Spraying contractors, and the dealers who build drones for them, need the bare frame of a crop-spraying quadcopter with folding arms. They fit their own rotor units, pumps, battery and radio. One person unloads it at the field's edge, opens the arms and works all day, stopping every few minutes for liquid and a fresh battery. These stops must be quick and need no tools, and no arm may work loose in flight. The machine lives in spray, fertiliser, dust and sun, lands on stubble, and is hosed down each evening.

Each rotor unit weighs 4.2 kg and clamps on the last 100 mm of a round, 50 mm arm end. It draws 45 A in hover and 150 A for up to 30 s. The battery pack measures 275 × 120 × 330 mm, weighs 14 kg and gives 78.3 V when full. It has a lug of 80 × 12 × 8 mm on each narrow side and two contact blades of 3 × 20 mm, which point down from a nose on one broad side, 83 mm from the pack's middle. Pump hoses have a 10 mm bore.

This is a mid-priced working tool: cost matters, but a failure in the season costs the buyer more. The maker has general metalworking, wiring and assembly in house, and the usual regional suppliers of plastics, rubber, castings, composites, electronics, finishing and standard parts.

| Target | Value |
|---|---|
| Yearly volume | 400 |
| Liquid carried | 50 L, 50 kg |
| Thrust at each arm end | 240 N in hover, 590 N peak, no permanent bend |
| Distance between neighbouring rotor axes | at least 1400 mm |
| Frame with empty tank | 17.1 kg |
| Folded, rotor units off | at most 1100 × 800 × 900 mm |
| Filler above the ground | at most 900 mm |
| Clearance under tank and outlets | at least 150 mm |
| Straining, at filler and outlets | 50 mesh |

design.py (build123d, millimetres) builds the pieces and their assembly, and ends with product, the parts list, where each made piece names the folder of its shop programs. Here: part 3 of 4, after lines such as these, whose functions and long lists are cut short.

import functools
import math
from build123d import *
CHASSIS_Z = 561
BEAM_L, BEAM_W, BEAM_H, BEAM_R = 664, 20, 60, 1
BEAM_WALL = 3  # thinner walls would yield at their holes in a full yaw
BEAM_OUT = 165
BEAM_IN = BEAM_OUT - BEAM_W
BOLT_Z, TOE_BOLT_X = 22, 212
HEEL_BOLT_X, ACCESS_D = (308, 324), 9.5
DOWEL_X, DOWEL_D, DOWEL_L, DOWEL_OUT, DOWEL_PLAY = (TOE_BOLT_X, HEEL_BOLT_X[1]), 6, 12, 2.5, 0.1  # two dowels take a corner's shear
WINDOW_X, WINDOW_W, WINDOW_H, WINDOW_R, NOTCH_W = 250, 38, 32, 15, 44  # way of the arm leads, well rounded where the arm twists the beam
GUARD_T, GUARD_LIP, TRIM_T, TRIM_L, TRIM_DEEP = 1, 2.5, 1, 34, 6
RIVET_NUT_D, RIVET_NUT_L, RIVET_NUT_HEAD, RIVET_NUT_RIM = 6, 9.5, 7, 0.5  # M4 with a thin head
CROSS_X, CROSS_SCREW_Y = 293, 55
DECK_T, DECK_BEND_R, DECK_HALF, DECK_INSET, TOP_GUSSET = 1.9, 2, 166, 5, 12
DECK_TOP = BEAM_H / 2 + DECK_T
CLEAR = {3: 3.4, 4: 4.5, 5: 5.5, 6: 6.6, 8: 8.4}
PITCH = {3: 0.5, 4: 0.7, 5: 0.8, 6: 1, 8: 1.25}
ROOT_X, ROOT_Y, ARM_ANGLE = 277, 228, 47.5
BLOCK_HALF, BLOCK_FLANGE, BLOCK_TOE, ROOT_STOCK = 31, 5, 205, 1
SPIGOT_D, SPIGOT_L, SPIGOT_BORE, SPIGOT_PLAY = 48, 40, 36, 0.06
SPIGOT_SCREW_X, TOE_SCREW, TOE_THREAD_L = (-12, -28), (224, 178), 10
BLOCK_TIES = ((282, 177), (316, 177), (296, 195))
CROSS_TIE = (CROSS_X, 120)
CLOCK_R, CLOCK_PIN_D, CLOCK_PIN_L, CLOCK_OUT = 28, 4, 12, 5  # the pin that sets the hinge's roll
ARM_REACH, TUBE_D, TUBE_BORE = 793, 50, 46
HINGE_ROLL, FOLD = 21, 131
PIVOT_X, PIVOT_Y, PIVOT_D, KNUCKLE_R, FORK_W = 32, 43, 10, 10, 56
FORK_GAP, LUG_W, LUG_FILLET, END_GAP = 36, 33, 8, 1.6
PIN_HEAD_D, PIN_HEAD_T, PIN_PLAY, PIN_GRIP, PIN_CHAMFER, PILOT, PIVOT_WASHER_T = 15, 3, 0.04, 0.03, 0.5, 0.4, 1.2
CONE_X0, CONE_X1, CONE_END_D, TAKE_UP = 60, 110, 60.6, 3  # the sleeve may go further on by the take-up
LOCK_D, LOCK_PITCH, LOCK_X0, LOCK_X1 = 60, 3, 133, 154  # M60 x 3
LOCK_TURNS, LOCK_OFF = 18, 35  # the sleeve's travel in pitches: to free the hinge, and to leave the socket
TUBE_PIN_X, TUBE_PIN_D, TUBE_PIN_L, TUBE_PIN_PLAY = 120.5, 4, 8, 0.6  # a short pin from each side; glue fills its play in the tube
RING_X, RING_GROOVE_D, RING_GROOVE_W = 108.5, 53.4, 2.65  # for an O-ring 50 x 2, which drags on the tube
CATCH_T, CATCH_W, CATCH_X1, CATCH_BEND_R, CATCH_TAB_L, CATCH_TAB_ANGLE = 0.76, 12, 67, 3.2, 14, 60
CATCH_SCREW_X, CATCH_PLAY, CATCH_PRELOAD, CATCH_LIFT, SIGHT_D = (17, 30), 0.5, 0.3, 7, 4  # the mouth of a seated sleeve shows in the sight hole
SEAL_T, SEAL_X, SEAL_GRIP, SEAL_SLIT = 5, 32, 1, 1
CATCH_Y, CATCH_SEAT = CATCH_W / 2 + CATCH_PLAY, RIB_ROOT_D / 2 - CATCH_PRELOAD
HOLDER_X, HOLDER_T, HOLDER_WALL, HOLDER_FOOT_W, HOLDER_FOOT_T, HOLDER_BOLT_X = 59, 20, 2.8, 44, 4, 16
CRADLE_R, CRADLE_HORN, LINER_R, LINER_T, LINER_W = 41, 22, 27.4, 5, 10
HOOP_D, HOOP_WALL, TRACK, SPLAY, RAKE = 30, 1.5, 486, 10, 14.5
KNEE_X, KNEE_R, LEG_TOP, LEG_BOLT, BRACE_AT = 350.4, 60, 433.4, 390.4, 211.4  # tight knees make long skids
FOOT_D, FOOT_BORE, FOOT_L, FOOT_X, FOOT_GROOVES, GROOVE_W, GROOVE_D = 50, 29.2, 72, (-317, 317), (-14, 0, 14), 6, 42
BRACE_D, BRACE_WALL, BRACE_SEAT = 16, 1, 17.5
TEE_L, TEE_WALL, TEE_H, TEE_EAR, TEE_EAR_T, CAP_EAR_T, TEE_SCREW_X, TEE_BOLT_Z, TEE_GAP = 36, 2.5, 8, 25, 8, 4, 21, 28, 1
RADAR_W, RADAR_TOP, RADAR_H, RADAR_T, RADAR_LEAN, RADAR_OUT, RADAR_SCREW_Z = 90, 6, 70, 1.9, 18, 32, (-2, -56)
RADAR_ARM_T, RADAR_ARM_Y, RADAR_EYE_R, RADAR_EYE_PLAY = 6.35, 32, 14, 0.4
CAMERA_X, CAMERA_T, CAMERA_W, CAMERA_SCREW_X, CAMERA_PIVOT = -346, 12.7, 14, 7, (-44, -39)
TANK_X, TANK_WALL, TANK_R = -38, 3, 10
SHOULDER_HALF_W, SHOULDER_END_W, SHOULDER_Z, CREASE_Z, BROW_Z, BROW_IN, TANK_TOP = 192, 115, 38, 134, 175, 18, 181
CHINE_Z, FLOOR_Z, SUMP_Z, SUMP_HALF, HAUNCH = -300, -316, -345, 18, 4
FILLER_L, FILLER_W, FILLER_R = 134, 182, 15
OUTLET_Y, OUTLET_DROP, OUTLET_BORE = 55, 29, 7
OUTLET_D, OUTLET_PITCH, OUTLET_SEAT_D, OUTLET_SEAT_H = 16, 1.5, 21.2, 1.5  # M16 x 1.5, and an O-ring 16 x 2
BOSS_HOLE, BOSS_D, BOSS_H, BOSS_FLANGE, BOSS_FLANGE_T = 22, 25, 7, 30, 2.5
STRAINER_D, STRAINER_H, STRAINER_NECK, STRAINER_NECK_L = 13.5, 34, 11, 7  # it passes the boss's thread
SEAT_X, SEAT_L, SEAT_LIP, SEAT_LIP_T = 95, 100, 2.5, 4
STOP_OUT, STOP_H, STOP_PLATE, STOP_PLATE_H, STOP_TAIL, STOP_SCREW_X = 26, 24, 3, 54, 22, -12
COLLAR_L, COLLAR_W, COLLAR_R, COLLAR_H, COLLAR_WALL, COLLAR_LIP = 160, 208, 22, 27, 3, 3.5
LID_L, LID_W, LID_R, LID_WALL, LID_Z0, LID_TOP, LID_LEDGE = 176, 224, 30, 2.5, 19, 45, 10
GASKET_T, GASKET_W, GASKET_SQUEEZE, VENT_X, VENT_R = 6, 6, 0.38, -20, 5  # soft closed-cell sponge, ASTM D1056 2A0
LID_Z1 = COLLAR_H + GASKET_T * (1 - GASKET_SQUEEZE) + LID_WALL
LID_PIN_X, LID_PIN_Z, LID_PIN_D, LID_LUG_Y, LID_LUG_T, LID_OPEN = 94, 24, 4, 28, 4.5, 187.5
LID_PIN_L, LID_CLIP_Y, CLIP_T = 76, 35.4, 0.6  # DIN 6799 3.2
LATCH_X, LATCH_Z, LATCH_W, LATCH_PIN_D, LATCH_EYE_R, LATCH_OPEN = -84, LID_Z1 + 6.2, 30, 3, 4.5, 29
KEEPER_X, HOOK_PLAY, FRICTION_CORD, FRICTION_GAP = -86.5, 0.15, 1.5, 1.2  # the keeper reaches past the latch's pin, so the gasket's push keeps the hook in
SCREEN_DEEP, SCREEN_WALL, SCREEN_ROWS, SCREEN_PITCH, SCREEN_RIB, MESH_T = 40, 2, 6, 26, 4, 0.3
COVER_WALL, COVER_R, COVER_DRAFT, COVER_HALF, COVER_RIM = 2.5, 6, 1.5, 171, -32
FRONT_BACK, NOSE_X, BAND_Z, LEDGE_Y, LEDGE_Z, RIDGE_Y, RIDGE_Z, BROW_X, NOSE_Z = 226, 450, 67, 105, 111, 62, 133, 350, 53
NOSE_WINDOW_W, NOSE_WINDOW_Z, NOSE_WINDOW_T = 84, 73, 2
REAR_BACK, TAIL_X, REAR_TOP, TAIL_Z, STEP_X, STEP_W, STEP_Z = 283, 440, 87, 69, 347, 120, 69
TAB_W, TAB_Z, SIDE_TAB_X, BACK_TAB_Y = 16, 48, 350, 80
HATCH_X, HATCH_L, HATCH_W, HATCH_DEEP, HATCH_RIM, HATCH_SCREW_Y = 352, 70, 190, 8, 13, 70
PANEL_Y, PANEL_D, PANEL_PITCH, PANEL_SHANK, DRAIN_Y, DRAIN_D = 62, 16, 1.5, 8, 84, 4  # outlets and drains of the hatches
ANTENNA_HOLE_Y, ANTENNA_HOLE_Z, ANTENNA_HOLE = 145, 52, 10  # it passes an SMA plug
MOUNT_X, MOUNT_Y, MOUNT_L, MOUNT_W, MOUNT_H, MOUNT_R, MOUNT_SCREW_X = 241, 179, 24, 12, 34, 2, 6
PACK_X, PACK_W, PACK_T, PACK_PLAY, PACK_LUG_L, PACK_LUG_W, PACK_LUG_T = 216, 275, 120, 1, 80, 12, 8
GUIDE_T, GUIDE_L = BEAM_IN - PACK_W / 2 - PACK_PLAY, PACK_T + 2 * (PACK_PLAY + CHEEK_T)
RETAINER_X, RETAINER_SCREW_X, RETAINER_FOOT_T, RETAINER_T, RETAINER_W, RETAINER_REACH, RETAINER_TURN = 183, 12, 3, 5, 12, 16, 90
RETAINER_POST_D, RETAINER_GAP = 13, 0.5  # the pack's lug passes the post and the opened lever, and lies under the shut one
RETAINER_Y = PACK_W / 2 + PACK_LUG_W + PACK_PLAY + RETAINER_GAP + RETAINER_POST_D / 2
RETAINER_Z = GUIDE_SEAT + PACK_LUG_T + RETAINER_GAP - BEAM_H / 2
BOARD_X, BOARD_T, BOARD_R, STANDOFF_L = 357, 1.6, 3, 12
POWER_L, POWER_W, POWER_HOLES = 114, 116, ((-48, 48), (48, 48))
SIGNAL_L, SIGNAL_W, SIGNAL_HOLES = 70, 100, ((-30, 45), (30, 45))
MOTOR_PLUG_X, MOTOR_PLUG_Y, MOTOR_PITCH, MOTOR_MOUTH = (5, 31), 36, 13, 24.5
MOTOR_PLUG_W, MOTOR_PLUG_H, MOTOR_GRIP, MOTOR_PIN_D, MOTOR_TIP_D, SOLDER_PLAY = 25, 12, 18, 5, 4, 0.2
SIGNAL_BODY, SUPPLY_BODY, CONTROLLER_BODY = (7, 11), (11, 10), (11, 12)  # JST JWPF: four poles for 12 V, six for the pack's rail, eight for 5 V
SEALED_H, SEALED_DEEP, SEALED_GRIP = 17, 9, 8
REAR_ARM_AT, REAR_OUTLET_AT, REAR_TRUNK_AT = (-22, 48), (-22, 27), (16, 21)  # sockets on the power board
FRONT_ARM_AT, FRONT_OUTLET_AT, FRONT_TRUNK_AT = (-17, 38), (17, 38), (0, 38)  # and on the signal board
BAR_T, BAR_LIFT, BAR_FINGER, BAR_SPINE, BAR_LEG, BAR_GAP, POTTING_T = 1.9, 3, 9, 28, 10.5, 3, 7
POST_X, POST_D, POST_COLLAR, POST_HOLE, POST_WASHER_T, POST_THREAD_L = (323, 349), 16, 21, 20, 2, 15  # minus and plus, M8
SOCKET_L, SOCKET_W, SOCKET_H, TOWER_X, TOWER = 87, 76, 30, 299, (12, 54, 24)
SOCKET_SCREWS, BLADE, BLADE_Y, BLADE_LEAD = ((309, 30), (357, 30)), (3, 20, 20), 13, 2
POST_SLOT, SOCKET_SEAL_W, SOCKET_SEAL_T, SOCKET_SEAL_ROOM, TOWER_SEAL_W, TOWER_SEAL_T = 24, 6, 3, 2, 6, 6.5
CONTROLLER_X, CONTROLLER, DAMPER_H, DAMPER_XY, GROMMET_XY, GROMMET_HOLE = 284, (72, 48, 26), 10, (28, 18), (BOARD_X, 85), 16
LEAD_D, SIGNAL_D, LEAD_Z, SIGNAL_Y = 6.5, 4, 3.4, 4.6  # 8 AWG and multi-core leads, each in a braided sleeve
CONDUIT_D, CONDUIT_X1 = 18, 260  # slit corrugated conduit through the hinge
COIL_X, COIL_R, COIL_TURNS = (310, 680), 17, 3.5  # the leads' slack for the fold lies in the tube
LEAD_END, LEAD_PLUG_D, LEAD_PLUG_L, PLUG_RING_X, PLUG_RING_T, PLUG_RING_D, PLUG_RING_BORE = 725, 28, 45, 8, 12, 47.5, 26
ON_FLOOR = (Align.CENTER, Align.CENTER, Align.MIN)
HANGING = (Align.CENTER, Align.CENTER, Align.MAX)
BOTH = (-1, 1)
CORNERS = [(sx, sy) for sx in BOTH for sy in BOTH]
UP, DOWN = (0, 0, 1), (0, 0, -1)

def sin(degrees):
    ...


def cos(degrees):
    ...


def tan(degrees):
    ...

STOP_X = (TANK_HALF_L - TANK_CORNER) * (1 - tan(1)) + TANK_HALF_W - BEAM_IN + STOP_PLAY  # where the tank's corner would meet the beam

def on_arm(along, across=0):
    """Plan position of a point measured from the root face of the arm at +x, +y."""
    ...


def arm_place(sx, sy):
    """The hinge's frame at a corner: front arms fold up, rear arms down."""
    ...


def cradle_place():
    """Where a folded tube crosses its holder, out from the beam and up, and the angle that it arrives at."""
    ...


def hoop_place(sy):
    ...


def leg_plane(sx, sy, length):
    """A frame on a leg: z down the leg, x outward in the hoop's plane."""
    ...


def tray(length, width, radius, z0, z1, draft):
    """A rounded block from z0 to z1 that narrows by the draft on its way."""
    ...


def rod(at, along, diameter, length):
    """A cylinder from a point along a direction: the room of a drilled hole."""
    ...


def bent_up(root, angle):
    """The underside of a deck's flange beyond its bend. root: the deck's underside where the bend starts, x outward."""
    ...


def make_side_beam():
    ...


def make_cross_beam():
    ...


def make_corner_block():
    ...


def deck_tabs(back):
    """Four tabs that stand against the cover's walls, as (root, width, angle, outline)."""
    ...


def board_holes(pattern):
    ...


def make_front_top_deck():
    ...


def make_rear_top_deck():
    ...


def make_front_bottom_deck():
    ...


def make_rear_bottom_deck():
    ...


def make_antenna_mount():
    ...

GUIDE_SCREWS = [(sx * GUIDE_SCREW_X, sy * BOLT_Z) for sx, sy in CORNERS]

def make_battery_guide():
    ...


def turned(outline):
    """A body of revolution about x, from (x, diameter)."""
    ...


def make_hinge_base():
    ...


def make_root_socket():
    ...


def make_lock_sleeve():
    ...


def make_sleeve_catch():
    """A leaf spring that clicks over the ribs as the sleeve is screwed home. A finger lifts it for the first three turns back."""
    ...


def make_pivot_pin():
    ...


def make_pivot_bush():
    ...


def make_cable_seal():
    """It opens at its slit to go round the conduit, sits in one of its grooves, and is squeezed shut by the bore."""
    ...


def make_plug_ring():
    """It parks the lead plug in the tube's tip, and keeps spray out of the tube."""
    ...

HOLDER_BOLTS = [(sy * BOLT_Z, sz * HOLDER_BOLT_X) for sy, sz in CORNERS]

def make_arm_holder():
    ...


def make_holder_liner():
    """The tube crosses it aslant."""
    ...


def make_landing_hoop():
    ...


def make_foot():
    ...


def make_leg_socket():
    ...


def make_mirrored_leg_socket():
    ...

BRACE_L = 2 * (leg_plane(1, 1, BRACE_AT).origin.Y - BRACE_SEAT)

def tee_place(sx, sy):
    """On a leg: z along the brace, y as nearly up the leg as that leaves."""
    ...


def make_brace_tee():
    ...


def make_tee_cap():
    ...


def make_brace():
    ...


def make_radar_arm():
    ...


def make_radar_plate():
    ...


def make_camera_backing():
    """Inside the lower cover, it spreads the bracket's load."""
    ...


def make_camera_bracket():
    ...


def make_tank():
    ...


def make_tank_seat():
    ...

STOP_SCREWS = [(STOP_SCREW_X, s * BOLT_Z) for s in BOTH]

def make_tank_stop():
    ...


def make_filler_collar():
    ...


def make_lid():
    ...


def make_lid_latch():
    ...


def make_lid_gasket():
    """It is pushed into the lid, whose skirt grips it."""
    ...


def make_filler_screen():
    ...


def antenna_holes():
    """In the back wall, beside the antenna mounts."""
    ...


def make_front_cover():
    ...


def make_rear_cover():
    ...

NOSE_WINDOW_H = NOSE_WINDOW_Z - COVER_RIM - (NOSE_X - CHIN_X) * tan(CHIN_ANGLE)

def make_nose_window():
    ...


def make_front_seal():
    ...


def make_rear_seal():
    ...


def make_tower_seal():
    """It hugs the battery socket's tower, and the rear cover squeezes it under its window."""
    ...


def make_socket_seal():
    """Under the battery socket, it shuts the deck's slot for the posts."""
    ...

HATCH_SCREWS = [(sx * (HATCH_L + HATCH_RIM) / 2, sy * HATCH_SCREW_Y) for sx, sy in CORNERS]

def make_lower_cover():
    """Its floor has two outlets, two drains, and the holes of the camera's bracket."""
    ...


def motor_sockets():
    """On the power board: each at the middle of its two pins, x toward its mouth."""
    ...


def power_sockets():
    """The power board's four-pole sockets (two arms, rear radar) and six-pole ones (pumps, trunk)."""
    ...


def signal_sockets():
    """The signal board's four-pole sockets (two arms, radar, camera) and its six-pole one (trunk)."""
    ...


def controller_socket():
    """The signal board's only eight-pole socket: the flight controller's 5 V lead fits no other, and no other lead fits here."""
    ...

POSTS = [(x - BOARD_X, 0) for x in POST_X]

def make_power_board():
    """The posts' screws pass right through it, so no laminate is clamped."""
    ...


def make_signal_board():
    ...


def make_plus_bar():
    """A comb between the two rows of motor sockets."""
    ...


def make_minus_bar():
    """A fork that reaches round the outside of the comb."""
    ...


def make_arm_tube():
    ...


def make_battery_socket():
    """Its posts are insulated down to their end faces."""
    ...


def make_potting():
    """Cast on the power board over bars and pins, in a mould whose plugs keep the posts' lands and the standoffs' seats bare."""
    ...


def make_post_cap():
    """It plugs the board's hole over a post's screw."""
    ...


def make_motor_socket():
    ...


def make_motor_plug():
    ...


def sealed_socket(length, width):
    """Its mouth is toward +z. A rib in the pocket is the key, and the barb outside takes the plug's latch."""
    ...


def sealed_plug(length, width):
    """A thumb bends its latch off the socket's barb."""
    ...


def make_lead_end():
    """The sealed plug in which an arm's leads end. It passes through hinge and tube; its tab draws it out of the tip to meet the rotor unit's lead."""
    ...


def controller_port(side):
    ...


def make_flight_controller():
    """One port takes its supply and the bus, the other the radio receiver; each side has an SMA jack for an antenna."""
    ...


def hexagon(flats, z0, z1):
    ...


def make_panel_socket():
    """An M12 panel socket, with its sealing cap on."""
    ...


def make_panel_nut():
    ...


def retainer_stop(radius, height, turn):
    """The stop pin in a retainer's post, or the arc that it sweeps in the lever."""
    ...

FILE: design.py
def make_retainer_base():
    """The fixed part of a quarter-turn retainer: foot, post with the detent inside it, and headed spindle."""
    top = RETAINER_Z + RETAINER_T + 0.1
    with BuildPart() as base:
        with BuildSketch():
            SlotCenterToCenter(2 * RETAINER_SCREW_X, RETAINER_W)
            with GridLocations(2 * RETAINER_SCREW_X, 0, 2, 1):
                Circle(CLEAR[4] / 2, mode=Mode.SUBTRACT)
        extrude(amount=RETAINER_FOOT_T)
        add([rod((0, 0, 0), UP, RETAINER_POST_D, RETAINER_Z), rod((0, 0, 0), UP, 5, top), rod((0, 0, top), UP, 9, 1.2), retainer_stop(0.9, 1.8, 0)])
        add([rod((s * RETAINER_SCREW_X, 0, 0), UP, RIVET_NUT_HEAD + 0.5, RIVET_NUT_RIM) for s in BOTH], mode=Mode.SUBTRACT)
    return base.part


def make_retainer_lever():
    """Across the beam, it lies over the pack's lug."""
    with BuildPart() as lever:
        with BuildSketch(Plane.XY.offset(RETAINER_Z)):
            RectangleRounded(RETAINER_W + 1, 2 * RETAINER_REACH, 4)
            Circle(5.1 / 2, mode=Mode.SUBTRACT)
        extrude(amount=RETAINER_T)
        add(retainer_stop(0.92, 2, RETAINER_TURN), mode=Mode.SUBTRACT)
    return lever.part


def make_damper():
    with BuildPart() as damper:
        Cylinder(5, DAMPER_H, align=ON_FLOOR)
        add(rod((0, 0, DAMPER_H), UP, 3, 4.5))
        Cylinder(1.5, 5.5, align=ON_FLOOR, mode=Mode.SUBTRACT)
    return damper.part


def grommet(hole, wall, bore):
    """Without a bore, it is shut by a skin that a lead pierces."""
    middle = [(-1.5, bore), (wall + 1.5, bore)] if bore else [(-1.5, hole - 4), (0, hole - 4), (0, 0), (1, 0), (1, hole - 4), (wall + 1.5, hole - 4)]
    with BuildPart() as part:
        add(Rot(0, -90, 0) * turned([*middle, (wall + 1.5, hole + 2), (wall, hole + 3), (wall, hole), (0, hole), (0, hole + 3), (-1.5, hole + 2)]))
    return part.part


def make_vent_valve():
    with BuildPart() as valve:
        add(Rot(0, -90, 0) * turned([(-1.2, 0), (LID_WALL + 1.5, 0), (LID_WALL + 1.5, 2), (LID_WALL, 4), (LID_WALL, 3), (0, 3), (0, 15), (-0.6, 15), (-1.2, 5)]))
    return valve.part


def make_edge_guard():
    with BuildPart() as guard:
        for more, z0, z1 in ((GUARD_LIP, -GUARD_T, 0), (0, 0, BEAM_WALL), (GUARD_LIP, BEAM_WALL, BEAM_WALL + GUARD_T)):
            add(tray(WINDOW_W + 2 * more, WINDOW_H + 2 * more, WINDOW_R + more, z0, z1, 0))
        add(tray(WINDOW_W - 2 * GUARD_T, WINDOW_H - 2 * GUARD_T, WINDOW_R - GUARD_T, -GUARD_T, BEAM_WALL + GUARD_T, 0), mode=Mode.SUBTRACT)
    return guard.part


def make_end_trim():
    """It grips the sawn end of a beam's inner wall, which the leads bend round."""
    with BuildPart() as trim:
        with BuildSketch() as section:
            with Locations((TRIM_T, 0)):
                Rectangle(TRIM_DEEP + TRIM_T, BEAM_WALL + 2 * TRIM_T, align=(Align.MAX, Align.CENTER))
            fillet(section.vertices().group_by(Axis.X)[-1], 1.5)
            Rectangle(TRIM_DEEP, BEAM_WALL - 0.3, align=(Align.MAX, Align.CENTER), mode=Mode.SUBTRACT)
        extrude(amount=TRIM_L / 2, both=True)
    return trim.part


def make_outlet_boss():
    """Spin-welded to the sump from outside."""
    return ring(OUTLET_D, (BOSS_HOLE, 0, TANK_WALL), (BOSS_FLANGE, -BOSS_FLANGE_T, 0), (BOSS_D, -BOSS_H, 0))


def make_outlet_elbow():
    """A spanner on its hexagon takes it out of the boss with its strainer. The tail, for 10 mm hose, swivels."""
    with BuildPart() as elbow:
        add([hexagon(BOSS_D - 1, -BOSS_H - 5, -BOSS_H), rod((0, 0, -BOSS_H), DOWN, 17, OUTLET_DROP - BOSS_H)])
        add(rod((0, 0, -BOSS_H), DOWN, OUTLET_SEAT_D, OUTLET_SEAT_H), mode=Mode.SUBTRACT)
        add(rod((0, 0, TANK_WALL), DOWN, OUTLET_D, TANK_WALL + BOSS_H + OUTLET_SEAT_H))
        chamfer(elbow.edges().sort_by(Axis.Z)[-1], 0.8)
        with Locations((0, 0, -OUTLET_DROP)):
            Sphere(9)
            add(turned([(0, 0), (0, 10), (12, 10), (12, 11.5), (17, 10), (17, 11.5), (22, 9.5), (22, 0)]))
            add([rod((0, 0, -OUTLET_BORE / 2 - 0.5), UP, OUTLET_BORE + 1, 60), rod((0, 0, 0), (1, 0, 0), OUTLET_BORE, 30)], mode=Mode.SUBTRACT)
        add(rod((0, 0, TANK_WALL), DOWN, STRAINER_NECK, STRAINER_NECK_L + 1), mode=Mode.SUBTRACT)
    return elbow.part


def make_outlet_strainer():
    with BuildPart() as strainer:
        Cylinder(STRAINER_D / 2, STRAINER_H, align=ON_FLOOR)
        Cylinder((STRAINER_NECK + 3 * PIN_GRIP) / 2, STRAINER_NECK_L, align=HANGING)
        chamfer([strainer.edges().sort_by(Axis.Z)[end] for end in (0, -1)], PILOT)
        add(rod((0, 0, -STRAINER_NECK_L), UP, OUTLET_BORE + 2, STRAINER_NECK_L + STRAINER_H - 2), mode=Mode.SUBTRACT)
        with Locations((0, 0, 1.5)):  # four windows, which the mesh covers
            for turn in (0, 90):
                Box(STRAINER_D, 5.5, STRAINER_H - 4, rotation=(0, 0, turn), align=ON_FLOOR, mode=Mode.SUBTRACT)
    return strainer.part


def make_screen_mesh():
    """Welded under the filler screen's windows."""
    with BuildPart() as mesh:
        with BuildSketch():
            RectangleRounded(FILLER_L - 10, FILLER_W - 10, FILLER_R - 3)
        extrude(amount=-MESH_T)
    return mesh.part


def o_ring(bore, cord):
    with BuildPart() as ring:
        Torus((bore + cord) / 2, cord / 2)
    return ring.part


@functools.cache
def screw(kind, d, length):
    """ISO 4762 cap, ISO 7380 button, ISO 10642 countersunk or tapping screw; the shank points to -z."""
    head, high, key = {"cap": {4: (7, 4, 3), 5: (8.5, 5, 4), 6: (10, 6, 5)}, "button": {3: (5.7, 1.65, 2), 4: (7.6, 2.2, 2.5), 5: (9.5, 2.75, 3), 6: (10.5, 3.3, 4), 8: (14, 4.4, 5)},
                       "countersunk": {4: (8.96, 0, 2.5)}, "tapping": {2.9: (5.5, 2.4, 2)}}[kind][d]
    crown = {"cap": [(0, head), (0.9 * high, head), (high, 0.9 * head)], "countersunk": [(0, head)]}.get(kind, [(0, head), (0.3 * high, 0.96 * head), (0.7 * high, 0.75 * head), (high, 0.45 * head)])
    neck = (-(head - d) / 2 if kind == "countersunk" else 0, d)
    with BuildPart() as part:
        add(Rot(0, -90, 0) * turned([(-length, 0), (-length, 0.77 * d), (0.12 * d - length, d), neck, *crown, (high, 0)]))
        with BuildSketch(Plane.XY.offset(high)):
            RegularPolygon(key / 2, 6, major_radius=False)
        extrude(amount=-0.55 * (high or 3), mode=Mode.SUBTRACT)
    return part.part


@functools.cache
def nut(d):
    """ISO 10511, with a nylon insert."""
    flats, high, over = {4: (7, 3.2, 5), 5: (8, 4.7, 6.2)}[d]
    with BuildPart() as part:
        with BuildSketch():
            RegularPolygon(flats / 2, 6, major_radius=False)
        extrude(amount=high)
        Cylinder(0.47 * flats, over, align=ON_FLOOR)
        Cylinder(d / 2, over, align=ON_FLOOR, mode=Mode.SUBTRACT)
    return part.part


def ring(bore, *steps):
    """Washers, clinch and rivet nuts and standoffs: (diameter, from z, to z) round a bore."""
    with BuildPart() as part:
        add([rod((0, 0, z0), UP, d, z1 - z0) for d, z0, z1 in steps])
        Cylinder(bore / 2, 90, mode=Mode.SUBTRACT)
    return part.part


def dowel(d, length):
    with BuildPart() as pin:
        Cylinder(d / 2, length, align=ON_FLOOR)
        chamfer(pin.edges().filter_by(GeomType.CIRCLE), d / 10)
    return pin.part


def make_rivet_nut():
    """As set, with its bulge behind the wall."""
    return ring(4, (RIVET_NUT_HEAD, 0, RIVET_NUT_RIM), (RIVET_NUT_D, -RIVET_NUT_L, 0), (RIVET_NUT_D + 2, -BEAM_WALL - 1.2, -BEAM_WALL))


def make_lid_pin():
    with BuildPart() as pin:
        add(Pos(0, 0, -LID_PIN_L / 2) * dowel(LID_PIN_D, LID_PIN_L))
        add([ring(3.2, (LID_PIN_D + 1, *sorted((s * LID_CLIP_Y, s * (LID_CLIP_Y + CLIP_T + 0.05))))) for s in BOTH], mode=Mode.SUBTRACT)
    return pin.part


def make_e_clip():
    with BuildPart() as clip:
        with BuildSketch():
            Circle(7 / 2)
            Circle(3.2 / 2, mode=Mode.SUBTRACT)
            Rectangle(7, 2.7, align=(Align.MIN, Align.CENTER), mode=Mode.SUBTRACT)
        extrude(amount=CLIP_T)
    return clip.part


def make_set_screw():
    with BuildPart() as part:
        Cylinder(1.5, 6, align=HANGING)
        chamfer(part.edges().sort_by(Axis.Z)[0], 0.5)
        with BuildSketch():
            RegularPolygon(0.75, 6, major_radius=False)
        extrude(amount=-2, mode=Mode.SUBTRACT)
    return part.part


# ---------------------------------------------------------------- where each copy stands

CHASSIS = Pos(0, 0, CHASSIS_Z)
FRONT, REAR = CHASSIS * Rot(0, 0, 180), CHASSIS
TANK = CHASSIS * Pos(TANK_X, 0)
FILLER = TANK * Pos(0, 0, TANK_TOP)
ARM_NAMES = ["front left", "front right", "rear left", "rear right"]
FLIP = Rot(180, 0, 0)


def facing(at, way):
    """A place whose z points that way: for a screw, the side of its head."""
    return Location(Plane(at, z_dir=way))


def corner_place(sx, sy):
    return CHASSIS * Location(Plane((0, 0, 0), x_dir=(sx, 0, 0), z_dir=(0, 0, sx * sy)))

def placed():
    """The places of all copies, by piece."""
    corners, ends = [corner_place(*c) for c in CORNERS], (FRONT, REAR)
    arms = [CHASSIS * arm_place(*c) for c in CORNERS]
    pivots = [arm * Pos(PIVOT_X, PIVOT_Y) * Rot(0 if Plane(arm).z_dir.Z > 0 else 180, 0, 0) for arm in arms]
    catches = [arm * Rot(180 if Plane(arm).z_dir.Z > 0 else 0, 0, 0) * Pos(0, -CATCH_Y, CATCH_SEAT) for arm in arms]
    holders = [CHASSIS * Location(Plane((-sx * HOLDER_X, sy * BEAM_OUT, 0), x_dir=(0, sy, 0), z_dir=(-sx * sy, 0, 0))) for sx, sy in CORNERS]
    guides = [CHASSIS * Location(Plane((PACK_X, sy * BEAM_IN, 0), x_dir=(sy, 0, 0), z_dir=(0, -sy, 0))) for sy in BOTH]
    retainers = [CHASSIS * Pos(RETAINER_X, sy * RETAINER_Y, BEAM_H / 2) for sy in BOTH]
    tank_stops = [TANK * Location(Plane((sx * STOP_X, sy * BEAM_IN, 0), x_dir=(sx, 0, 0), z_dir=(0, -sy, 0))) for sx, sy in CORNERS]
    legs = [CHASSIS * Location(leg_plane(*c, LEG_TOP)) for c in CORNERS]
    tees = [CHASSIS * tee_place(*c) for c in CORNERS]
    braces = [tee * Pos(0, 0, BRACE_SEAT + BRACE_L / 2) for tee in tees[::2]]
    radar = Location(Plane(braces[0].position, x_dir=(-cos(RADAR_LEAN), 0, sin(RADAR_LEAN)), z_dir=(0, 1, 0)))
    tabs = [end * Pos(0, 0, BEAM_H / 2) * Location(bent_up(root, angle)) * Pos(TAB_Z - BEAM_H / 2 - DECK_T - DECK_BEND_R, 0)
            for end, back in zip(ends, (FRONT_BACK, REAR_BACK)) for root, _, angle, _ in deck_tabs(back)]
    signal, power = [end * Pos(BOARD_X, 0, DECK_TOP - STANDOFF_L) * FLIP for end in ends]
    board_screws = [board * Pos(x, y) for board, holes in ((signal, SIGNAL_HOLES), (power, POWER_HOLES)) for x, y in board_holes(holes)]
    hatches = [end * Pos(HATCH_X, 0, -DECK_TOP) for end in ends]
    dampers = [FRONT * Pos(CONTROLLER_X + sx * DAMPER_XY[0], sy * DAMPER_XY[1], DECK_TOP) for sx, sy in CORNERS]
    mounts = [FRONT * Pos(MOUNT_X, sy * MOUNT_Y, DECK_TOP) for sy in BOTH]
    outlets = [TANK * Pos(0, sy * OUTLET_Y, SUMP_Z) * Rot(0, 0, sy * 90) for sy in BOTH]
    motor_leads = [power * place for place in motor_sockets()]
    signal_leads, supply_leads = [[signal * place for place in front] + [power * place for place in rear] for front, rear in zip(signal_sockets(), power_sockets())]
    panels = [hatch * facing((0, sy * PANEL_Y, -HATCH_DEEP - COVER_WALL), DOWN) for hatch in hatches for sy in BOTH]
    posts, bars = [power * Pos(x, y) for x, y in POSTS], power * Pos(0, 0, -BAR_LIFT - BAR_T)
    controller = FRONT * Pos(CONTROLLER_X, 0, DECK_TOP + DAMPER_H)
    camera = CHASSIS * Pos(CAMERA_X, 0, -DECK_TOP - HATCH_DEEP)
    window_z = NOSE_WINDOW_Z - NOSE_WINDOW_H / 2
    out, up, angle = cradle_place()
    tee_r = BRACE_D / 2 + TEE_WALL + 0.2
    on_deck = lambda points: [CHASSIS * facing((sx * x, sy * y, sz * DECK_TOP), (0, 0, sz)) for sz in BOTH for sx, sy in CORNERS for x, y in points]
    on_beam = lambda xs, y, side: [CHASSIS * facing((x, sy * y, sz * BOLT_Z), (0, side * sy, 0)) for sy in BOTH for x in xs for sz in BOTH]
    return {
        "Side beam": [CHASSIS * Pos(0, sy * (BEAM_OUT - BEAM_W / 2)) * Rot(90 - sy * 90, 0, 0) for sy in BOTH],
        "Rivet nut": [guide * Pos(x, y) for guide in guides for x, y in GUIDE_SCREWS] + [stop * Pos(x, y) for stop in tank_stops for x, y in STOP_SCREWS]
        + [retainer * Pos(s * RETAINER_SCREW_X, 0) for retainer in retainers for s in BOTH],
        "Edge guard": [CHASSIS * Pos(sx * WINDOW_X, sy * BEAM_OUT) * Rot(sy * 90, 0, 0) for sx, sy in CORNERS],
        "End trim": [corner * Pos(BEAM_L / 2, BEAM_IN + BEAM_WALL / 2) for corner in corners],
        "Cross beam": [CHASSIS * Pos(x, 0) for x in (-CROSS_X, CROSS_X)],
        "Cross beam screw": on_beam((-CROSS_X, CROSS_X), BEAM_IN + BEAM_WALL, 1),
        "Corner block": corners,
        "Corner dowel": [corner * facing((x, BEAM_OUT - DOWEL_OUT, 0), (0, 1, 0)) for corner in corners for x in DOWEL_X],
        "Clocking pin": [arm * facing((CLOCK_OUT - CLOCK_PIN_L, -CLOCK_R, 0), (1, 0, 0)) for arm in arms],
        "Toe bolt": on_beam((-TOE_BOLT_X, TOE_BOLT_X), BEAM_OUT - BEAM_WALL, -1),
        "Toe nut": on_beam((-TOE_BOLT_X, TOE_BOLT_X), BEAM_OUT + BLOCK_FLANGE, 1),
        "Heel bolt": on_beam([s * x for s in BOTH for x in HEEL_BOLT_X], BEAM_OUT - BEAM_WALL, -1),
        "Front top deck": [FRONT * Pos(0, 0, BEAM_H / 2)],
        "Rear top deck": [REAR * Pos(0, 0, BEAM_H / 2)],
        "Front bottom deck": [FRONT * Pos(0, 0, -DECK_TOP)],
        "Rear bottom deck": [REAR * Pos(0, 0, -DECK_TOP)],
        "Deck screw": on_deck([TOE_SCREW, (CROSS_X, CROSS_SCREW_Y)]),
        "Spigot screw": on_deck([on_arm(x) for x in SPIGOT_SCREW_X]),
        "Tie bolt": on_deck([*BLOCK_TIES, CROSS_TIE])[16:],
        "Tab nut": [tab * Pos(0, 0, DECK_T) for tab in tabs],
        "Hatch nut": [hatch * Pos(x, y, DECK_T) for hatch in hatches for x, y in HATCH_SCREWS],
        "Hinge base": arms,
        "Cable seal": [arm * facing((SEAL_X, 0, 0), (1, 0, 0)) for arm in arms],
        "Root socket": arms,
        "Arm tube": arms,
        "Tube pin": [arm * facing((TUBE_PIN_X, s * (LOCK_D / 2 - 0.2 - TUBE_PIN_L), 0), (0, s, 0)) for arm in arms for s in BOTH],
        "Lead plug": [arm * Pos(LEAD_END, 0) for arm in arms],
        "Plug ring": [arm * facing((LEAD_END + PLUG_RING_X, 0, 0), (1, 0, 0)) for arm in arms],
        "Lock sleeve": [arm * Pos(CONE_X0, 0) for arm in arms],
        "Sleeve ring": [arm * facing((CONE_X0 + RING_X, 0, 0), (1, 0, 0)) for arm in arms],
        "Sleeve catch": catches,
        "Catch screw": [catch * Pos(x, 0, CATCH_T) for catch in catches for x in CATCH_SCREW_X],
        "Pivot bush": [pivot * facing((0, 0, s * LUG_W / 2), (0, 0, s)) for pivot in pivots for s in BOTH],
        "Pivot pin": [pivot * Pos(0, 0, FORK_W / 2) for pivot in pivots],
        "Pivot washer": [pivot * FLIP * Pos(0, 0, FORK_W / 2) for pivot in pivots],
        "Pivot screw": [pivot * FLIP * Pos(0, 0, FORK_W / 2 + PIVOT_WASHER_T) for pivot in pivots],
        "Arm holder": holders,
        "Holder liner": [holder * Pos(out, up, -LINER_W / 2) * Rot(0, 0, angle) for holder in holders],
        "Holder bolt": [holder * facing((-BEAM_WALL, y, z), (-1, 0, 0)) for holder in holders for y, z in HOLDER_BOLTS],
        "Holder nut": [holder * facing((HOLDER_FOOT_T + 0.1, y, z), (1, 0, 0)) for holder in holders for y, z in HOLDER_BOLTS],
        "Landing hoop": [CHASSIS * hoop_place(sy) for sy in BOTH],
        "Foot": [CHASSIS * hoop_place(sy) * Pos(x, 0) for sy in BOTH for x in FOOT_X],
        "Leg socket": [legs[0], legs[3]],
        "Mirrored leg socket": [legs[1], legs[2]],
        "Leg bolt": [leg * facing((HOOP_D / 2, 0, LEG_TOP - LEG_BOLT), (1, 0, 0)) for leg in legs],
        "Leg nut": [leg * facing((-HOOP_D / 2, 0, LEG_TOP - LEG_BOLT), (-1, 0, 0)) for leg in legs],
        "Brace": braces,
        "Brace tee": tees,
        "Tee cap": [tee * FLIP for tee in tees],
        "Cap screw": [tee * FLIP * Pos(s * TEE_SCREW_X, 0, TEE_GAP / 2 + CAP_EAR_T) for tee in tees for s in BOTH],
        "Tee bolt": [tee * facing((0, -tee_r, TEE_BOLT_Z), (0, -1, 0)) for tee in tees],
        "Tee nut": [tee * facing((0, tee_r, TEE_BOLT_Z), (0, 1, 0)) for tee in tees],
        "Radar arm": [radar * Pos(0, 0, s * RADAR_ARM_Y - RADAR_ARM_T / 2) for s in BOTH],
        "Radar set screw": [radar * facing((-BRACE_D / 2 - 6, 0, s * RADAR_ARM_Y), (-1, 0, 0)) for s in BOTH],
        "Radar plate": [radar * Location(Plane((RADAR_OUT, 0, 0), x_dir=DOWN, z_dir=(1, 0, 0)))],
        "Radar screw": [radar * facing((RADAR_OUT + RADAR_T, z, s * RADAR_ARM_Y), (1, 0, 0)) for s in BOTH for z in RADAR_SCREW_Z],
        "Lower cover": hatches,
        "Hatch screw": [hatch * facing((x, y, -COVER_WALL), DOWN) for hatch in hatches for x, y in HATCH_SCREWS],
        "Sensor socket": panels[:3],
        "Pump socket": panels[3:],
        "Panel nut": [panel * facing((0, 0, -COVER_WALL), DOWN) for panel in panels],
        "Camera bracket": [camera * Pos(0, CAMERA_T / 2, -COVER_WALL) * Rot(90, 0, 0)],
        "Camera backing": [camera],
        "Camera screw": [camera * Pos(s * CAMERA_SCREW_X, 0, DECK_T) for s in BOTH],
        "Antenna mount": mounts,
        "Mount screw": [mount * facing((s * MOUNT_SCREW_X, 0, -DECK_T), DOWN) for mount in mounts for s in BOTH],
        "Battery guide": guides,
        "Guide screw": [guide * Pos(x, y, GUIDE_T) for guide in guides for x, y in GUIDE_SCREWS],
        "Retainer base": retainers,
        "Retainer lever": retainers,
        "Retainer screw": [retainer * Pos(s * RETAINER_SCREW_X, 0, RETAINER_FOOT_T) for retainer in retainers for s in BOTH],
        "Tank seat": [TANK * Pos(sx * SEAT_X, sy * BEAM_IN, BEAM_H / 2) * Rot(0, 0, 90 - sy * 90) for sy in BOTH for sx in BOTH],
        "Tank stop": tank_stops,
        "Stop screw": [stop * Pos(x, y, STOP_PLATE) for stop in tank_stops for x, y in STOP_SCREWS],
        "Front cover": [FRONT],
        "Rear cover": [REAR],
        "Cover screw": [tab * facing((0, 0, -COVER_WALL - 0.02), DOWN) for tab in tabs],
        "Antenna grommet": [FRONT * facing(at, along) for at, along, *_ in antenna_holes()],
        "Nose window": [FRONT * Pos(NOSE_X - (window_z - COVER_RIM) * tan(COVER_DRAFT), 0, window_z) * Rot(0, 90 - COVER_DRAFT, 0)],
        "Front seal": [FRONT * Pos((FRONT_BACK + 2 + BEAM_L / 2) / 2, sy * (COVER_HALF - 3.5), DECK_TOP) for sy in BOTH],
        "Rear seal": [REAR * Pos((REAR_BACK + 2 + BEAM_L / 2) / 2, sy * (COVER_HALF - 3.5), DECK_TOP) for sy in BOTH],
        "Signal board": [signal],
        "Power board": [power],
        "Standoff": [place * Pos(0, 0, -STANDOFF_L) for place in board_screws],
        "Board screw": [place * Pos(0, 0, BOARD_T) for place in board_screws],
        "Motor socket": motor_leads,
        "Motor plug": motor_leads,
        "Signal socket": signal_leads,
        "Signal plug": [*signal_leads, controller * controller_port(1)],
        "Supply socket": supply_leads,
        "Supply plug": supply_leads,
        "Controller socket": [signal * controller_socket()],
        "Controller plug": [signal * controller_socket()],
        "Plus bar": [bars],
        "Minus bar": [bars],
        "Potting": [power],
        "Battery socket": [REAR * Pos(0, 0, DECK_TOP)],
        "Socket seal": [REAR * Pos(0, 0, DECK_TOP + SOCKET_SEAL_ROOM - SOCKET_SEAL_T)],
        "Tower seal": [REAR * Pos(TOWER_X, 0, DECK_TOP + SOCKET_H)],
        "Socket screw": [REAR * facing((x, y, BEAM_H / 2), DOWN) for x, y in board_holes(SOCKET_SCREWS)],
        "Post washer": [post * Pos(0, 0, -BAR_LIFT) for post in posts],
        "Post screw": [post * Pos(0, 0, POST_WASHER_T - BAR_LIFT) for post in posts],
        "Post cap": posts,
        "Flight controller": [controller],
        "Damper": dampers,
        "Damper screw": [damper * facing((0, 0, -DECK_T), DOWN) for damper in dampers],
        "Grommet": [FRONT * Pos(*GROMMET_XY, BEAM_H / 2)],
        "Tank": [TANK],
        "Filler collar": [FILLER],
        "Filler screen": [FILLER * Pos(0, 0, COLLAR_WALL)],
        "Screen mesh": [FILLER * Pos(0, 0, COLLAR_WALL - SCREEN_DEEP)],
        "Lid": [FILLER],
        "Lid gasket": [FILLER * Pos(0, 0, LID_Z1 - LID_WALL - GASKET_T)],
        "Lid pin": [FILLER * facing((LID_PIN_X, 0, LID_PIN_Z), (0, 1, 0))],
        "Lid clip": [FILLER * Location(Plane((LID_PIN_X, s * LID_CLIP_Y, LID_PIN_Z), x_dir=(-1, 0, 0), z_dir=(0, s, 0))) for s in BOTH],
        "Lid latch": [FILLER * Pos(LATCH_X, 0, LATCH_Z) * Rot(90, 0, 0)],
        "Latch pin": [FILLER * facing((LATCH_X, -20, LATCH_Z), (0, 1, 0))],
        "Friction ring": [FILLER * facing((LATCH_X, s * (LATCH_W + FRICTION_GAP) / 2, LATCH_Z), (0, 1, 0)) for s in BOTH],
        "Vent valve": [FILLER * Pos(VENT_X, 0, LID_TOP - LID_WALL)],
        "Outlet boss": outlets,
        "Outlet elbow": outlets,
        "Outlet strainer": [outlet * Pos(0, 0, TANK_WALL) for outlet in outlets],
        "Outlet O-ring": [outlet * Pos(0, 0, -BOSS_H - OUTLET_SEAT_H / 2) for outlet in outlets],
    }


# ---------------------------------------------------------------- leads

BEAM_LANE, SIGNAL_LANE, LEAD_R, SIGNAL_R = BEAM_IN + 7.5, BEAM_OUT - 6, 22, 13
MOTOR_LEAD_Z = DECK_TOP - STANDOFF_L - BOARD_T - MOTOR_PLUG_H / 2
SIGNAL_LEAD_Z = DECK_TOP - STANDOFF_L - BOARD_T - SEALED_H - SEALED_GRIP


def route(sx, sy, points):
    """Points of a lead in the chassis, given as for the corner at +x, +y."""
    return [["frame", [sx * x, sy * y, CHASSIS_Z + z], [sx * u, sy * v, w]] for (x, y, z), (u, v, w) in points]


def in_arm(sx, sy, points):
    """Points of a lead that fold with an arm, given in the hinge's frame."""
    arm, name = CHASSIS * arm_place(sx, sy), ARM_NAMES[CORNERS.index((sx, sy))] + " arm"
    return [[name, list((arm * Pos(at)).position), list(((arm * Pos(way)).position - arm.position).normalized())] for at, way in points]


def in_base(sx, sy, start, across=0, high=0):
    return route(sx, sy, [((*on_arm(x, across), high), (cos(ARM_ANGLE), sin(ARM_ANGLE), 0)) for x in (start, SEAL_X + SEAL_T)])


def conduit(sx, sy):
    """The cable seal holds its inner end. It keeps the leads off the metal, and is stiff enough to push them back up the tube as the arm opens."""
    return {"d": CONDUIT_D, "finish": "black plastic", "through": in_base(sx, sy, -SPIGOT_L / 2) + in_arm(sx, sy, [((x, 0, 0), (1, 0, 0)) for x in (CONE_X0, CONDUIT_X1)])}


def through_hinge(sx, sy, across, high):
    """From the spigot through the conduit to the plug. The coil in the tube pays out what the fold takes."""
    base = in_base(sx, sy, 2 - SPIGOT_L, across, high)
    y, z = tuple(((CHASSIS * arm_place(sx, sy)).inverse() * Pos(*base[0][1])).position)[1:]
    start, quarters = math.degrees(math.atan2(z, y)), round(4 * COIL_TURNS)
    step = (COIL_X[1] - COIL_X[0]) / quarters
    coil = [((COIL_X[0] + k * step, COIL_R * cos(a), COIL_R * sin(a)), (2 * step / math.pi, -COIL_R * sin(a), COIL_R * cos(a))) for k in range(quarters + 1) for a in [start + 90 * k]]
    return base + in_arm(sx, sy, [((CONE_X0, y, z), (1, 0, 0)), ((CONDUIT_X1, y, z), (1, 0, 0)), *coil, ((LEAD_END, -y, -z), (1, 0, 0))])


def motor_lead(sx, sy, pole):
    """A front arm's pair passes outside the rear arm's, and then keeps to the middle of the beam."""
    x = BOARD_X + MOTOR_PLUG_X[sx < 0] - pole * MOTOR_PITCH / 2
    z, r = pole * LEAD_Z * (1 if sx > 0 else 3), min(x - BEAM_L / 2, 40)
    bay = [((x, MOTOR_PLUG_Y + MOTOR_MOUTH + MOTOR_GRIP, MOTOR_LEAD_Z), (0, 1, 0)),
           ((x, BEAM_LANE - r, (z + 2 * MOTOR_LEAD_Z) / 3), (0, 1, (z - MOTOR_LEAD_Z) / 80)), ((x - r, BEAM_LANE, z), (-1, 0, 0))]
    if sx < 0:
        bay += [((WINDOW_X - 10, BEAM_LANE, z), (-1, 0, 0)), ((RETAINER_X, BEAM_LANE, pole * LEAD_Z), (-1, 0, 0))]
    z = pole * LEAD_Z
    turn = [((WINDOW_X - 8 + sx * LEAD_R, BEAM_LANE, z), (-sx, 0, 0)), ((WINDOW_X - 8, BEAM_LANE + LEAD_R, z), (0, 1, 0))]
    return {"d": LEAD_D, "finish": "red rubber" if pole * sy > 0 else "black rubber", "through": route(1, sy, bay) + route(sx, sy, turn) + through_hinge(sx, sy, 0, z)}


def from_plug(at, way):
    """Down out of a plug under a board, and round toward +y or -y."""
    x, y = BOARD_X + at[0], at[1]
    return [((x, y, SIGNAL_LEAD_Z), DOWN), ((x, y + way * SIGNAL_R, SIGNAL_LEAD_Z - SIGNAL_R), (0, way, 0))]


def into_beam(at, z):
    """From a plug across the bay into the side beam's open end."""
    return [*from_plug(at, 1), ((BEAM_L / 2 + 28, SIGNAL_LANE - 18, z), (0, 1, 0)), ((BEAM_L / 2 + 10, SIGNAL_LANE, z), (-1, 0, 0))]


def signal_lead(sx, sy):
    turn = [((WINDOW_X + 14, SIGNAL_LANE, 0), (-1, 0, 0)), ((WINDOW_X - 2, SIGNAL_LANE + 16, 0), (0, 1, 0))]
    bay = into_beam(REAR_ARM_AT if sx > 0 else FRONT_ARM_AT, 0)
    return {"d": SIGNAL_D, "finish": "grey rubber", "through": route(sx, sy, bay + turn) + through_hinge(sx, sy, -SIGNAL_Y, 0)}


def trunk_lead():
    rear, front = route(1, 1, into_beam(REAR_TRUNK_AT, 12)), route(-1, 1, into_beam(FRONT_TRUNK_AT, 12))
    return {"d": SIGNAL_D, "finish": "black rubber", "through": rear + [[body, at, [-v for v in way]] for body, at, way in reversed(front)]}


def outlet_lead(sx, sy):
    """It crosses to the hatch's far side, which leaves slack to lower the hatch and unplug it."""
    at, low = REAR_OUTLET_AT if sx > 0 else FRONT_OUTLET_AT, SIGNAL_LEAD_Z - SIGNAL_R
    points = [*from_plug(at, -1), ((BOARD_X + at[0], -8, low + sy * 2.5), (0, -1, 0)), ((HATCH_X, SIGNAL_R - PANEL_Y, low), (0, -1, 0)),
              ((HATCH_X, -PANEL_Y, PANEL_SHANK - DECK_TOP - HATCH_DEEP - COVER_WALL), DOWN)]
    return {"d": SIGNAL_D, "finish": "black rubber", "through": route(sx, sy, points)}


def controller_lead():
    (x, y), high = GROMMET_XY, DECK_TOP + DAMPER_H + CONTROLLER[2] / 2
    port = (Pos(CONTROLLER_X, 0) * controller_port(1) * Pos(0, 0, SEALED_H + SEALED_GRIP)).position
    points = [*from_plug(FRONT_TRUNK_AT, 1), ((x, y - SIGNAL_R, SIGNAL_LEAD_Z - SIGNAL_R), (0, 1, 0)), ((x, y, SIGNAL_LEAD_Z), UP), ((x, y, high - 18), UP),
              ((x - 18, y, high), (-1, 0, 0)), ((port.X, y - 25, high), (0, -1, 0)), ((port.X, port.Y, high), (0, -1, 0))]
    return {"d": SIGNAL_D, "finish": "grey rubber", "through": route(-1, -1, points)}


# ---------------------------------------------------------------- assembly

if __name__ == "__main__":
    places = placed()

    def copies(name, piece):
        return [place * piece for place in places[name]]

    clinch_nut = ring(4, (5.4, -0.9, 0), (7.9, 0, 2))
    assembly = Compound(children=[
        *copies("Side beam", make_side_beam()),  # Side beam
        *copies("Rivet nut", make_rivet_nut()),  # Rivet nut
        *copies("Edge guard", make_edge_guard()),  # Edge guard
        *copies("End trim", make_end_trim()),  # End trim
        *copies("Cross beam", make_cross_beam()),  # Cross beam
        *copies("Cross beam screw", screw("cap", 5, 16)),  # Cross beam screw
        *copies("Corner block", make_corner_block()),  # Corner block
        *copies("Corner dowel", dowel(DOWEL_D, DOWEL_L)),  # Corner dowel
        *copies("Clocking pin", dowel(CLOCK_PIN_D, CLOCK_PIN_L)),  # Clocking pin
        *copies("Toe bolt", screw("cap", 5, 16)),  # Toe bolt
        *copies("Toe nut", nut(5)),  # Toe nut
        *copies("Heel bolt", screw("cap", 5, 12)),  # Heel bolt
        *copies("Front top deck", make_front_top_deck()),  # Front top deck
        *copies("Rear top deck", make_rear_top_deck()),  # Rear top deck
        *copies("Front bottom deck", make_front_bottom_deck()),  # Front bottom deck
        *copies("Rear bottom deck", make_rear_bottom_deck()),  # Rear bottom deck
        *copies("Deck screw", screw("button", 4, 8)),  # Deck screw
        *copies("Spigot screw", screw("button", 6, 14)),  # Spigot screw
        *copies("Tie bolt", screw("cap", 5, 75)),  # Tie bolt
        *copies("Tab nut", clinch_nut),  # Tab nut
        *copies("Hatch nut", clinch_nut),  # Hatch nut
        *copies("Hinge base", make_hinge_base()),  # Hinge base
        *copies("Cable seal", make_cable_seal()),  # Cable seal
        *copies("Root socket", make_root_socket()),  # Root socket
        *copies("Arm tube", make_arm_tube()),  # Arm tube
        *copies("Tube pin", dowel(TUBE_PIN_D, TUBE_PIN_L)),  # Tube pin
        *copies("Lead plug", make_lead_end()),  # Lead plug
        *copies("Plug ring", make_plug_ring()),  # Plug ring
        *copies("Lock sleeve", make_lock_sleeve()),  # Lock sleeve
        *copies("Sleeve ring", o_ring(TUBE_D, 2)),  # Sleeve ring
        *copies("Sleeve catch", make_sleeve_catch()),  # Sleeve catch
        *copies("Catch screw", screw("button", 4, 8)),  # Catch screw
        *copies("Pivot bush", make_pivot_bush()),  # Pivot bush
        *copies("Pivot pin", make_pivot_pin()),  # Pivot pin
        *copies("Pivot washer", ring(5.3, (PIN_HEAD_D, 0, PIVOT_WASHER_T))),  # Pivot washer
        *copies("Pivot screw", screw("button", 5, 10)),  # Pivot screw
        *copies("Arm holder", make_arm_holder()),  # Arm holder
        *copies("Holder liner", make_holder_liner()),  # Holder liner
        *copies("Holder bolt", screw("cap", 4, 14)),  # Holder bolt
        *copies("Holder nut", nut(4)),  # Holder nut
        *copies("Landing hoop", make_landing_hoop()),  # Landing hoop
        *copies("Foot", make_foot()),  # Foot
        *copies("Leg socket", make_leg_socket()),  # Leg socket
        *copies("Mirrored leg socket", make_mirrored_leg_socket()),  # Mirrored leg socket
        *copies("Leg bolt", screw("button", 5, 40)),  # Leg bolt
        *copies("Leg nut", nut(5)),  # Leg nut
        *copies("Brace", make_brace()),  # Brace
        *copies("Brace tee", make_brace_tee()),  # Brace tee
        *copies("Tee cap", make_tee_cap()),  # Tee cap
        *copies("Cap screw", screw("tapping", 2.9, 13)),  # Cap screw
        *copies("Tee bolt", screw("button", 4, 30)),  # Tee bolt
        *copies("Tee nut", nut(4)),  # Tee nut
        *copies("Radar arm", make_radar_arm()),  # Radar arm
        *copies("Radar set screw", make_set_screw()),  # Radar set screw
        *copies("Radar plate", make_radar_plate()),  # Radar plate
        *copies("Radar screw", screw("button", 3, 8)),  # Radar screw
        *copies("Lower cover", make_lower_cover()),  # Lower cover
        *copies("Hatch screw", screw("button", 4, 8)),  # Hatch screw
        *copies("Sensor socket", make_panel_socket()),  # Sensor socket
        *copies("Pump socket", make_panel_socket()),  # Pump socket
        *copies("Panel nut", make_panel_nut()),  # Panel nut
        *copies("Camera bracket", make_camera_bracket()),  # Camera bracket
        *copies("Camera backing", make_camera_backing()),  # Camera backing
        *copies("Camera screw", screw("button", 3, 10)),  # Camera screw
        *copies("Antenna mount", make_antenna_mount()),  # Antenna mount
        *copies("Mount screw", screw("button", 3, 8)),  # Mount screw
        *copies("Battery guide", make_battery_guide()),  # Battery guide
        *copies("Guide screw", screw("countersunk", 4, 16)),  # Guide screw
        *copies("Retainer base", make_retainer_base()),  # Retainer base
        *copies("Retainer lever", make_retainer_lever()),  # Retainer lever
        *copies("Retainer screw", screw("button", 4, 12)),  # Retainer screw
        *copies("Tank seat", make_tank_seat()),  # Tank seat
        *copies("Tank stop", make_tank_stop()),  # Tank stop
        *copies("Stop screw", screw("button", 4, 12)),  # Stop screw
        *copies("Front cover", make_front_cover()),  # Front cover
        *copies("Rear cover", make_rear_cover()),  # Rear cover
        *copies("Cover screw", screw("button", 4, 8)),  # Cover screw
        *copies("Antenna grommet", grommet(ANTENNA_HOLE, COVER_WALL, 0)),  # Antenna grommet
        *copies("Nose window", make_nose_window()),  # Nose window
        *copies("Front seal", make_front_seal()),  # Front seal
        *copies("Rear seal", make_rear_seal()),  # Rear seal
        *copies("Signal board", make_signal_board()),  # Signal board
        *copies("Power board", make_power_board()),  # Power board
        *copies("Standoff", ring(3, (4.2, 0, STANDOFF_L))),  # Standoff
        *copies("Board screw", screw("button", 3, 8)),  # Board screw
        *copies("Motor socket", make_motor_socket()),  # Motor socket
        *copies("Motor plug", make_motor_plug()),  # Motor plug
        *copies("Signal socket", sealed_socket(*SIGNAL_BODY)),  # Signal socket
        *copies("Signal plug", sealed_plug(*SIGNAL_BODY)),  # Signal plug
        *copies("Supply socket", sealed_socket(*SUPPLY_BODY)),  # Supply socket
        *copies("Supply plug", sealed_plug(*SUPPLY_BODY)),  # Supply plug
        *copies("Controller socket", sealed_socket(*CONTROLLER_BODY)),  # Controller socket
        *copies("Controller plug", sealed_plug(*CONTROLLER_BODY)),  # Controller plug
        *copies("Plus bar", make_plus_bar()),  # Plus bar
        *copies("Minus bar", make_minus_bar()),  # Minus bar
        *copies("Potting", make_potting()),  # Potting
        *copies("Battery socket", make_battery_socket()),  # Battery socket
        *copies("Socket seal", make_socket_seal()),  # Socket seal
        *copies("Tower seal", make_tower_seal()),  # Tower seal
        *copies("Socket screw", screw("button", 4, 10)),  # Socket screw
        *copies("Post washer", ring(CLEAR[8], (18, 0, POST_WASHER_T))),  # Post washer
        *copies("Post screw", screw("button", 8, 16)),  # Post screw
        *copies("Post cap", make_post_cap()),  # Post cap
        *copies("Flight controller", make_flight_controller()),  # Flight controller
        *copies("Damper", make_damper()),  # Damper
        *copies("Damper screw", screw("button", 3, 6)),  # Damper screw
        *copies("Grommet", grommet(GROMMET_HOLE, DECK_T, SIGNAL_D)),  # Grommet
        *copies("Tank", make_tank()),  # Tank
        *copies("Filler collar", make_filler_collar()),  # Filler collar
        *copies("Filler screen", make_filler_screen()),  # Filler screen
        *copies("Screen mesh", make_screen_mesh()),  # Screen mesh
        *copies("Lid", make_lid()),  # Lid
        *copies("Lid gasket", make_lid_gasket()),  # Lid gasket
        *copies("Lid pin", make_lid_pin()),  # Lid pin
        *copies("Lid clip", make_e_clip()),  # Lid clip
        *copies("Lid latch", make_lid_latch()),  # Lid latch
        *copies("Latch pin", dowel(LATCH_PIN_D, 40)),  # Latch pin
        *copies("Friction ring", o_ring(LATCH_PIN_D, FRICTION_CORD)),  # Friction ring
        *copies("Vent valve", make_vent_valve()),  # Vent valve
        *copies("Outlet boss", make_outlet_boss()),  # Outlet boss
        *copies("Outlet elbow", make_outlet_elbow()),  # Outlet elbow
        *copies("Outlet strainer", make_outlet_strainer()),  # Outlet strainer
        *copies("Outlet O-ring", o_ring(OUTLET_D, 2)),  # Outlet O-ring
    ])

    def names(piece, numbers=None):
        return [f"{piece}-{n}" for n in numbers or range(1, len(places[piece]) + 1)]

    def put(piece, numbers=None, way=UP, travel=30, **more):
        """Steps that bring copies in along a direction of their own; those that share it go in together."""
        steps = {}
        for name in names(piece, numbers):
            place = places[piece][int(name.rpartition("-")[2]) - 1]
            steps.setdefault(tuple(round(v, 6) for v in (place * Pos(way)).position - place.position), []).append(name)
        return [{"put": together, "from": list(direction), "travel": travel, **more} for direction, together in steps.items()]

    def group(name, steps, way=None, travel=0, path=None):
        return [{"group": name, "steps": steps}, {"put": ["@" + name], **({"path": path} if path else {"from": list(way), "travel": travel})}]

    def first(*copy):
        return [{"put": list(copy)}]

    def span(start, count):
        return range(start, start + count)

    def point(place, *at):
        return list((place * Pos(*at)).position)

    def made(name, material, finish, **more):
        return {name: {"folder": name.lower().replace(" ", "_"), "material": material, "finish": finish, **more}}

    def tapped(d, pitch, start, end, male=False):
        return {"male": male, "d": d, "pitch": pitch, "from": list(start), "to": list(end)}

    def taps(holes):
        return [tapped(d, PITCH[d], at, Vector(at) + Vector(along) * depth) for at, along, d, depth, *word in holes if word]

    black, powder, red, plastic, rubber = "#242426 anodised aluminium", "#242426 paint", "#e31b1b plastic", "#202022 plastic", "black rubber"
    # Every machine screw without a lock nut or spring washer has a nylon locking patch on its thread
    standard = {
        "Cross beam screw": "ISO4762 M5x16", "Toe bolt": "ISO4762 M5x16", "Toe nut": "ISO7040 M5", "Heel bolt": "ISO4762 M5x12",
        "Deck screw": "ISO7380 M4x8", "Spigot screw": "ISO7380 M6x14", "Tie bolt": "ISO4762 M5x75", "Tab nut": "CLINCH M4", "Hatch nut": "CLINCH M4",
        "Tube pin": "ISO2338 4x8", "Corner dowel": "ISO2338 6x12", "Clocking pin": "ISO2338 4x12", "Catch screw": "ISO7380 M4x8", "Retainer screw": "ISO7380 M4x12",
        "Pivot screw": "ISO7380 M5x10", "Holder bolt": "ISO4762 M4x14", "Holder nut": "ISO10511 M4",
        "Leg bolt": "ISO7380 M5x40", "Leg nut": "ISO7040 M5", "Cap screw": "TAPPING 2.9x13", "Tee bolt": "ISO7380 M4x30", "Tee nut": "ISO10511 M4",
        "Radar set screw": "ISO4026 M3x6", "Radar screw": "ISO7380 M3x8", "Hatch screw": "ISO7380 M4x8", "Camera screw": "ISO7380 M3x10", "Mount screw": "ISO7380 M3x8",
        "Guide screw": "ISO10642 M4x16", "Stop screw": "ISO7380 M4x12", "Standoff": "STANDOFF M3x12", "Board screw": "ISO7380 M3x8", "Socket screw": "ISO7380 M4x10",
        "Post screw": "ISO7380 M8x16", "Damper screw": "ISO7380 M3x6", "Lid clip": "DIN6799 3.2", "Latch pin": "ISO2338 3x40"}
    bright = {"Toe bolt", "Toe nut", "Spigot screw", "Pivot screw", "Tube pin", "Corner dowel", "Clocking pin", "Lid clip", "Latch pin", "Tab nut", "Hatch nut", "Standoff", "Board screw", "Post screw"}
    arms, bodies, joints, limbs, stops, joins, corner_steps, arm_steps, tip_steps = places["Hinge base"], {"frame": []}, [], [], [], [], [], [], []
    for n, (name, arm, corner, catch) in enumerate(zip(ARM_NAMES, arms, places["Corner block"], places["Sleeve catch"]), 1):
        pair, root = span(2 * n - 1, 2), CATCH_SCREW_X[1] + 5
        bushes, pins = names("Pivot bush", pair), names("Tube pin", pair)
        bodies[f"{name} arm"] = [f"Root socket-{n}", f"Arm tube-{n}", f"Lead plug-{n}", f"Plug ring-{n}", *pins, *bushes]
        bodies[f"{name} sleeve"] = [f"Lock sleeve-{n}", f"Sleeve ring-{n}"]
        limbs += [{"name": f"{name} catch", "of": f"Sleeve catch-{n}", "box": [[root, -CATCH_W, -1], [CATCH_X1 + 2 * CATCH_TAB_L, CATCH_W, 2 * CATCH_TAB_L]],
                   "at": point(catch, root, 0, CATCH_T / 2), "axis": list(-Plane(catch).y_dir), "range": [0, CATCH_LIFT]}]
        joints += [
            {"name": f"{name} fold", "type": "hinge", "on": "frame", "moves": f"{name} arm", "at": point(arm, PIVOT_X, PIVOT_Y), "axis": list(Plane(arm).z_dir),
             "range": [0, FOLD], "after": {f"{name} lock": 360 * LOCK_TURNS}, "holds_by": [f"Lock sleeve-{n}", f"Hinge base-{n}"]},  # when open; folded, the holder's liner keeps it
            {"name": f"{name} lock", "type": "screw", "on": f"{name} arm", "moves": f"{name} sleeve", "at": point(arm, CONE_X0, 0), "axis": list(Plane(arm).x_dir),
             "pitch": LOCK_PITCH, "range": [0, 360 * LOCK_OFF], "comes_out": True,  # a screw for 8 turns; beyond them it slides on the tube
             "after": {f"{name} catch": CATCH_LIFT}, "holds_by": [f"Sleeve catch-{n}", f"Lock sleeve-{n}"]}]
        stops += [{"joint": f"{name} fold", "at": 0, "between": [f"Root socket-{n}", f"Hinge base-{n}"]},
                  {"joint": f"{name} fold", "at": FOLD, "between": [f"Arm tube-{n}", f"Holder liner-{n}"]},
                  {"joint": f"{name} lock", "at": 0, "between": [f"Lock sleeve-{n}", f"Hinge base-{n}"]}]
        joins += [[f"Arm tube-{n}", f"Root socket-{n}", "glue"], *([piece, f"Root socket-{n}", "press"] for piece in pins + bushes),
                  [f"Plug ring-{n}", f"Arm tube-{n}", "press"], [f"Plug ring-{n}", f"Lead plug-{n}", "press"],
                  *([pin, f"Corner block-{n}", "press"] for pin in (*names("Corner dowel", pair), f"Clocking pin-{n}")),
                  [f"Cable seal-{n}", f"Hinge base-{n}", "press"], [f"Holder liner-{n}", f"Arm holder-{n}", "glue"],
                  *([f"{half}-{n}", f"Landing hoop-{2 - n % 2}", "clamp"] for half in ("Brace tee", "Tee cap")), [f"Foot-{n}", f"Landing hoop-{(n + 1) // 2}", "press"],
                  [f"Tank seat-{n}", f"Side beam-{(n + 1) // 2}", "glue"], [f"Edge guard-{n}", f"Side beam-{2 - n % 2}", "snap"], [f"End trim-{n}", f"Side beam-{2 - n % 2}", "clamp"]]
        corner_steps += group(f"corner {n}", first(f"Corner block-{n}") + put("Corner dowel", pair, DOWN, 15) + put("Clocking pin", [n], travel=15), Plane(corner).y_dir, 30)
        arm_steps += group(f"{name} arm", first(f"Root socket-{n}") + put("Pivot bush", pair) + put("Arm tube", [n], (1, 0, 0), 70) + put("Tube pin", pair, travel=15), Plane(arm).y_dir, 80)
        tip_steps += group(f"lead plug {n}", first(f"Lead plug-{n}") + put("Plug ring", [n], travel=70), Plane(arm).x_dir, ARM_REACH - LEAD_END + 5)
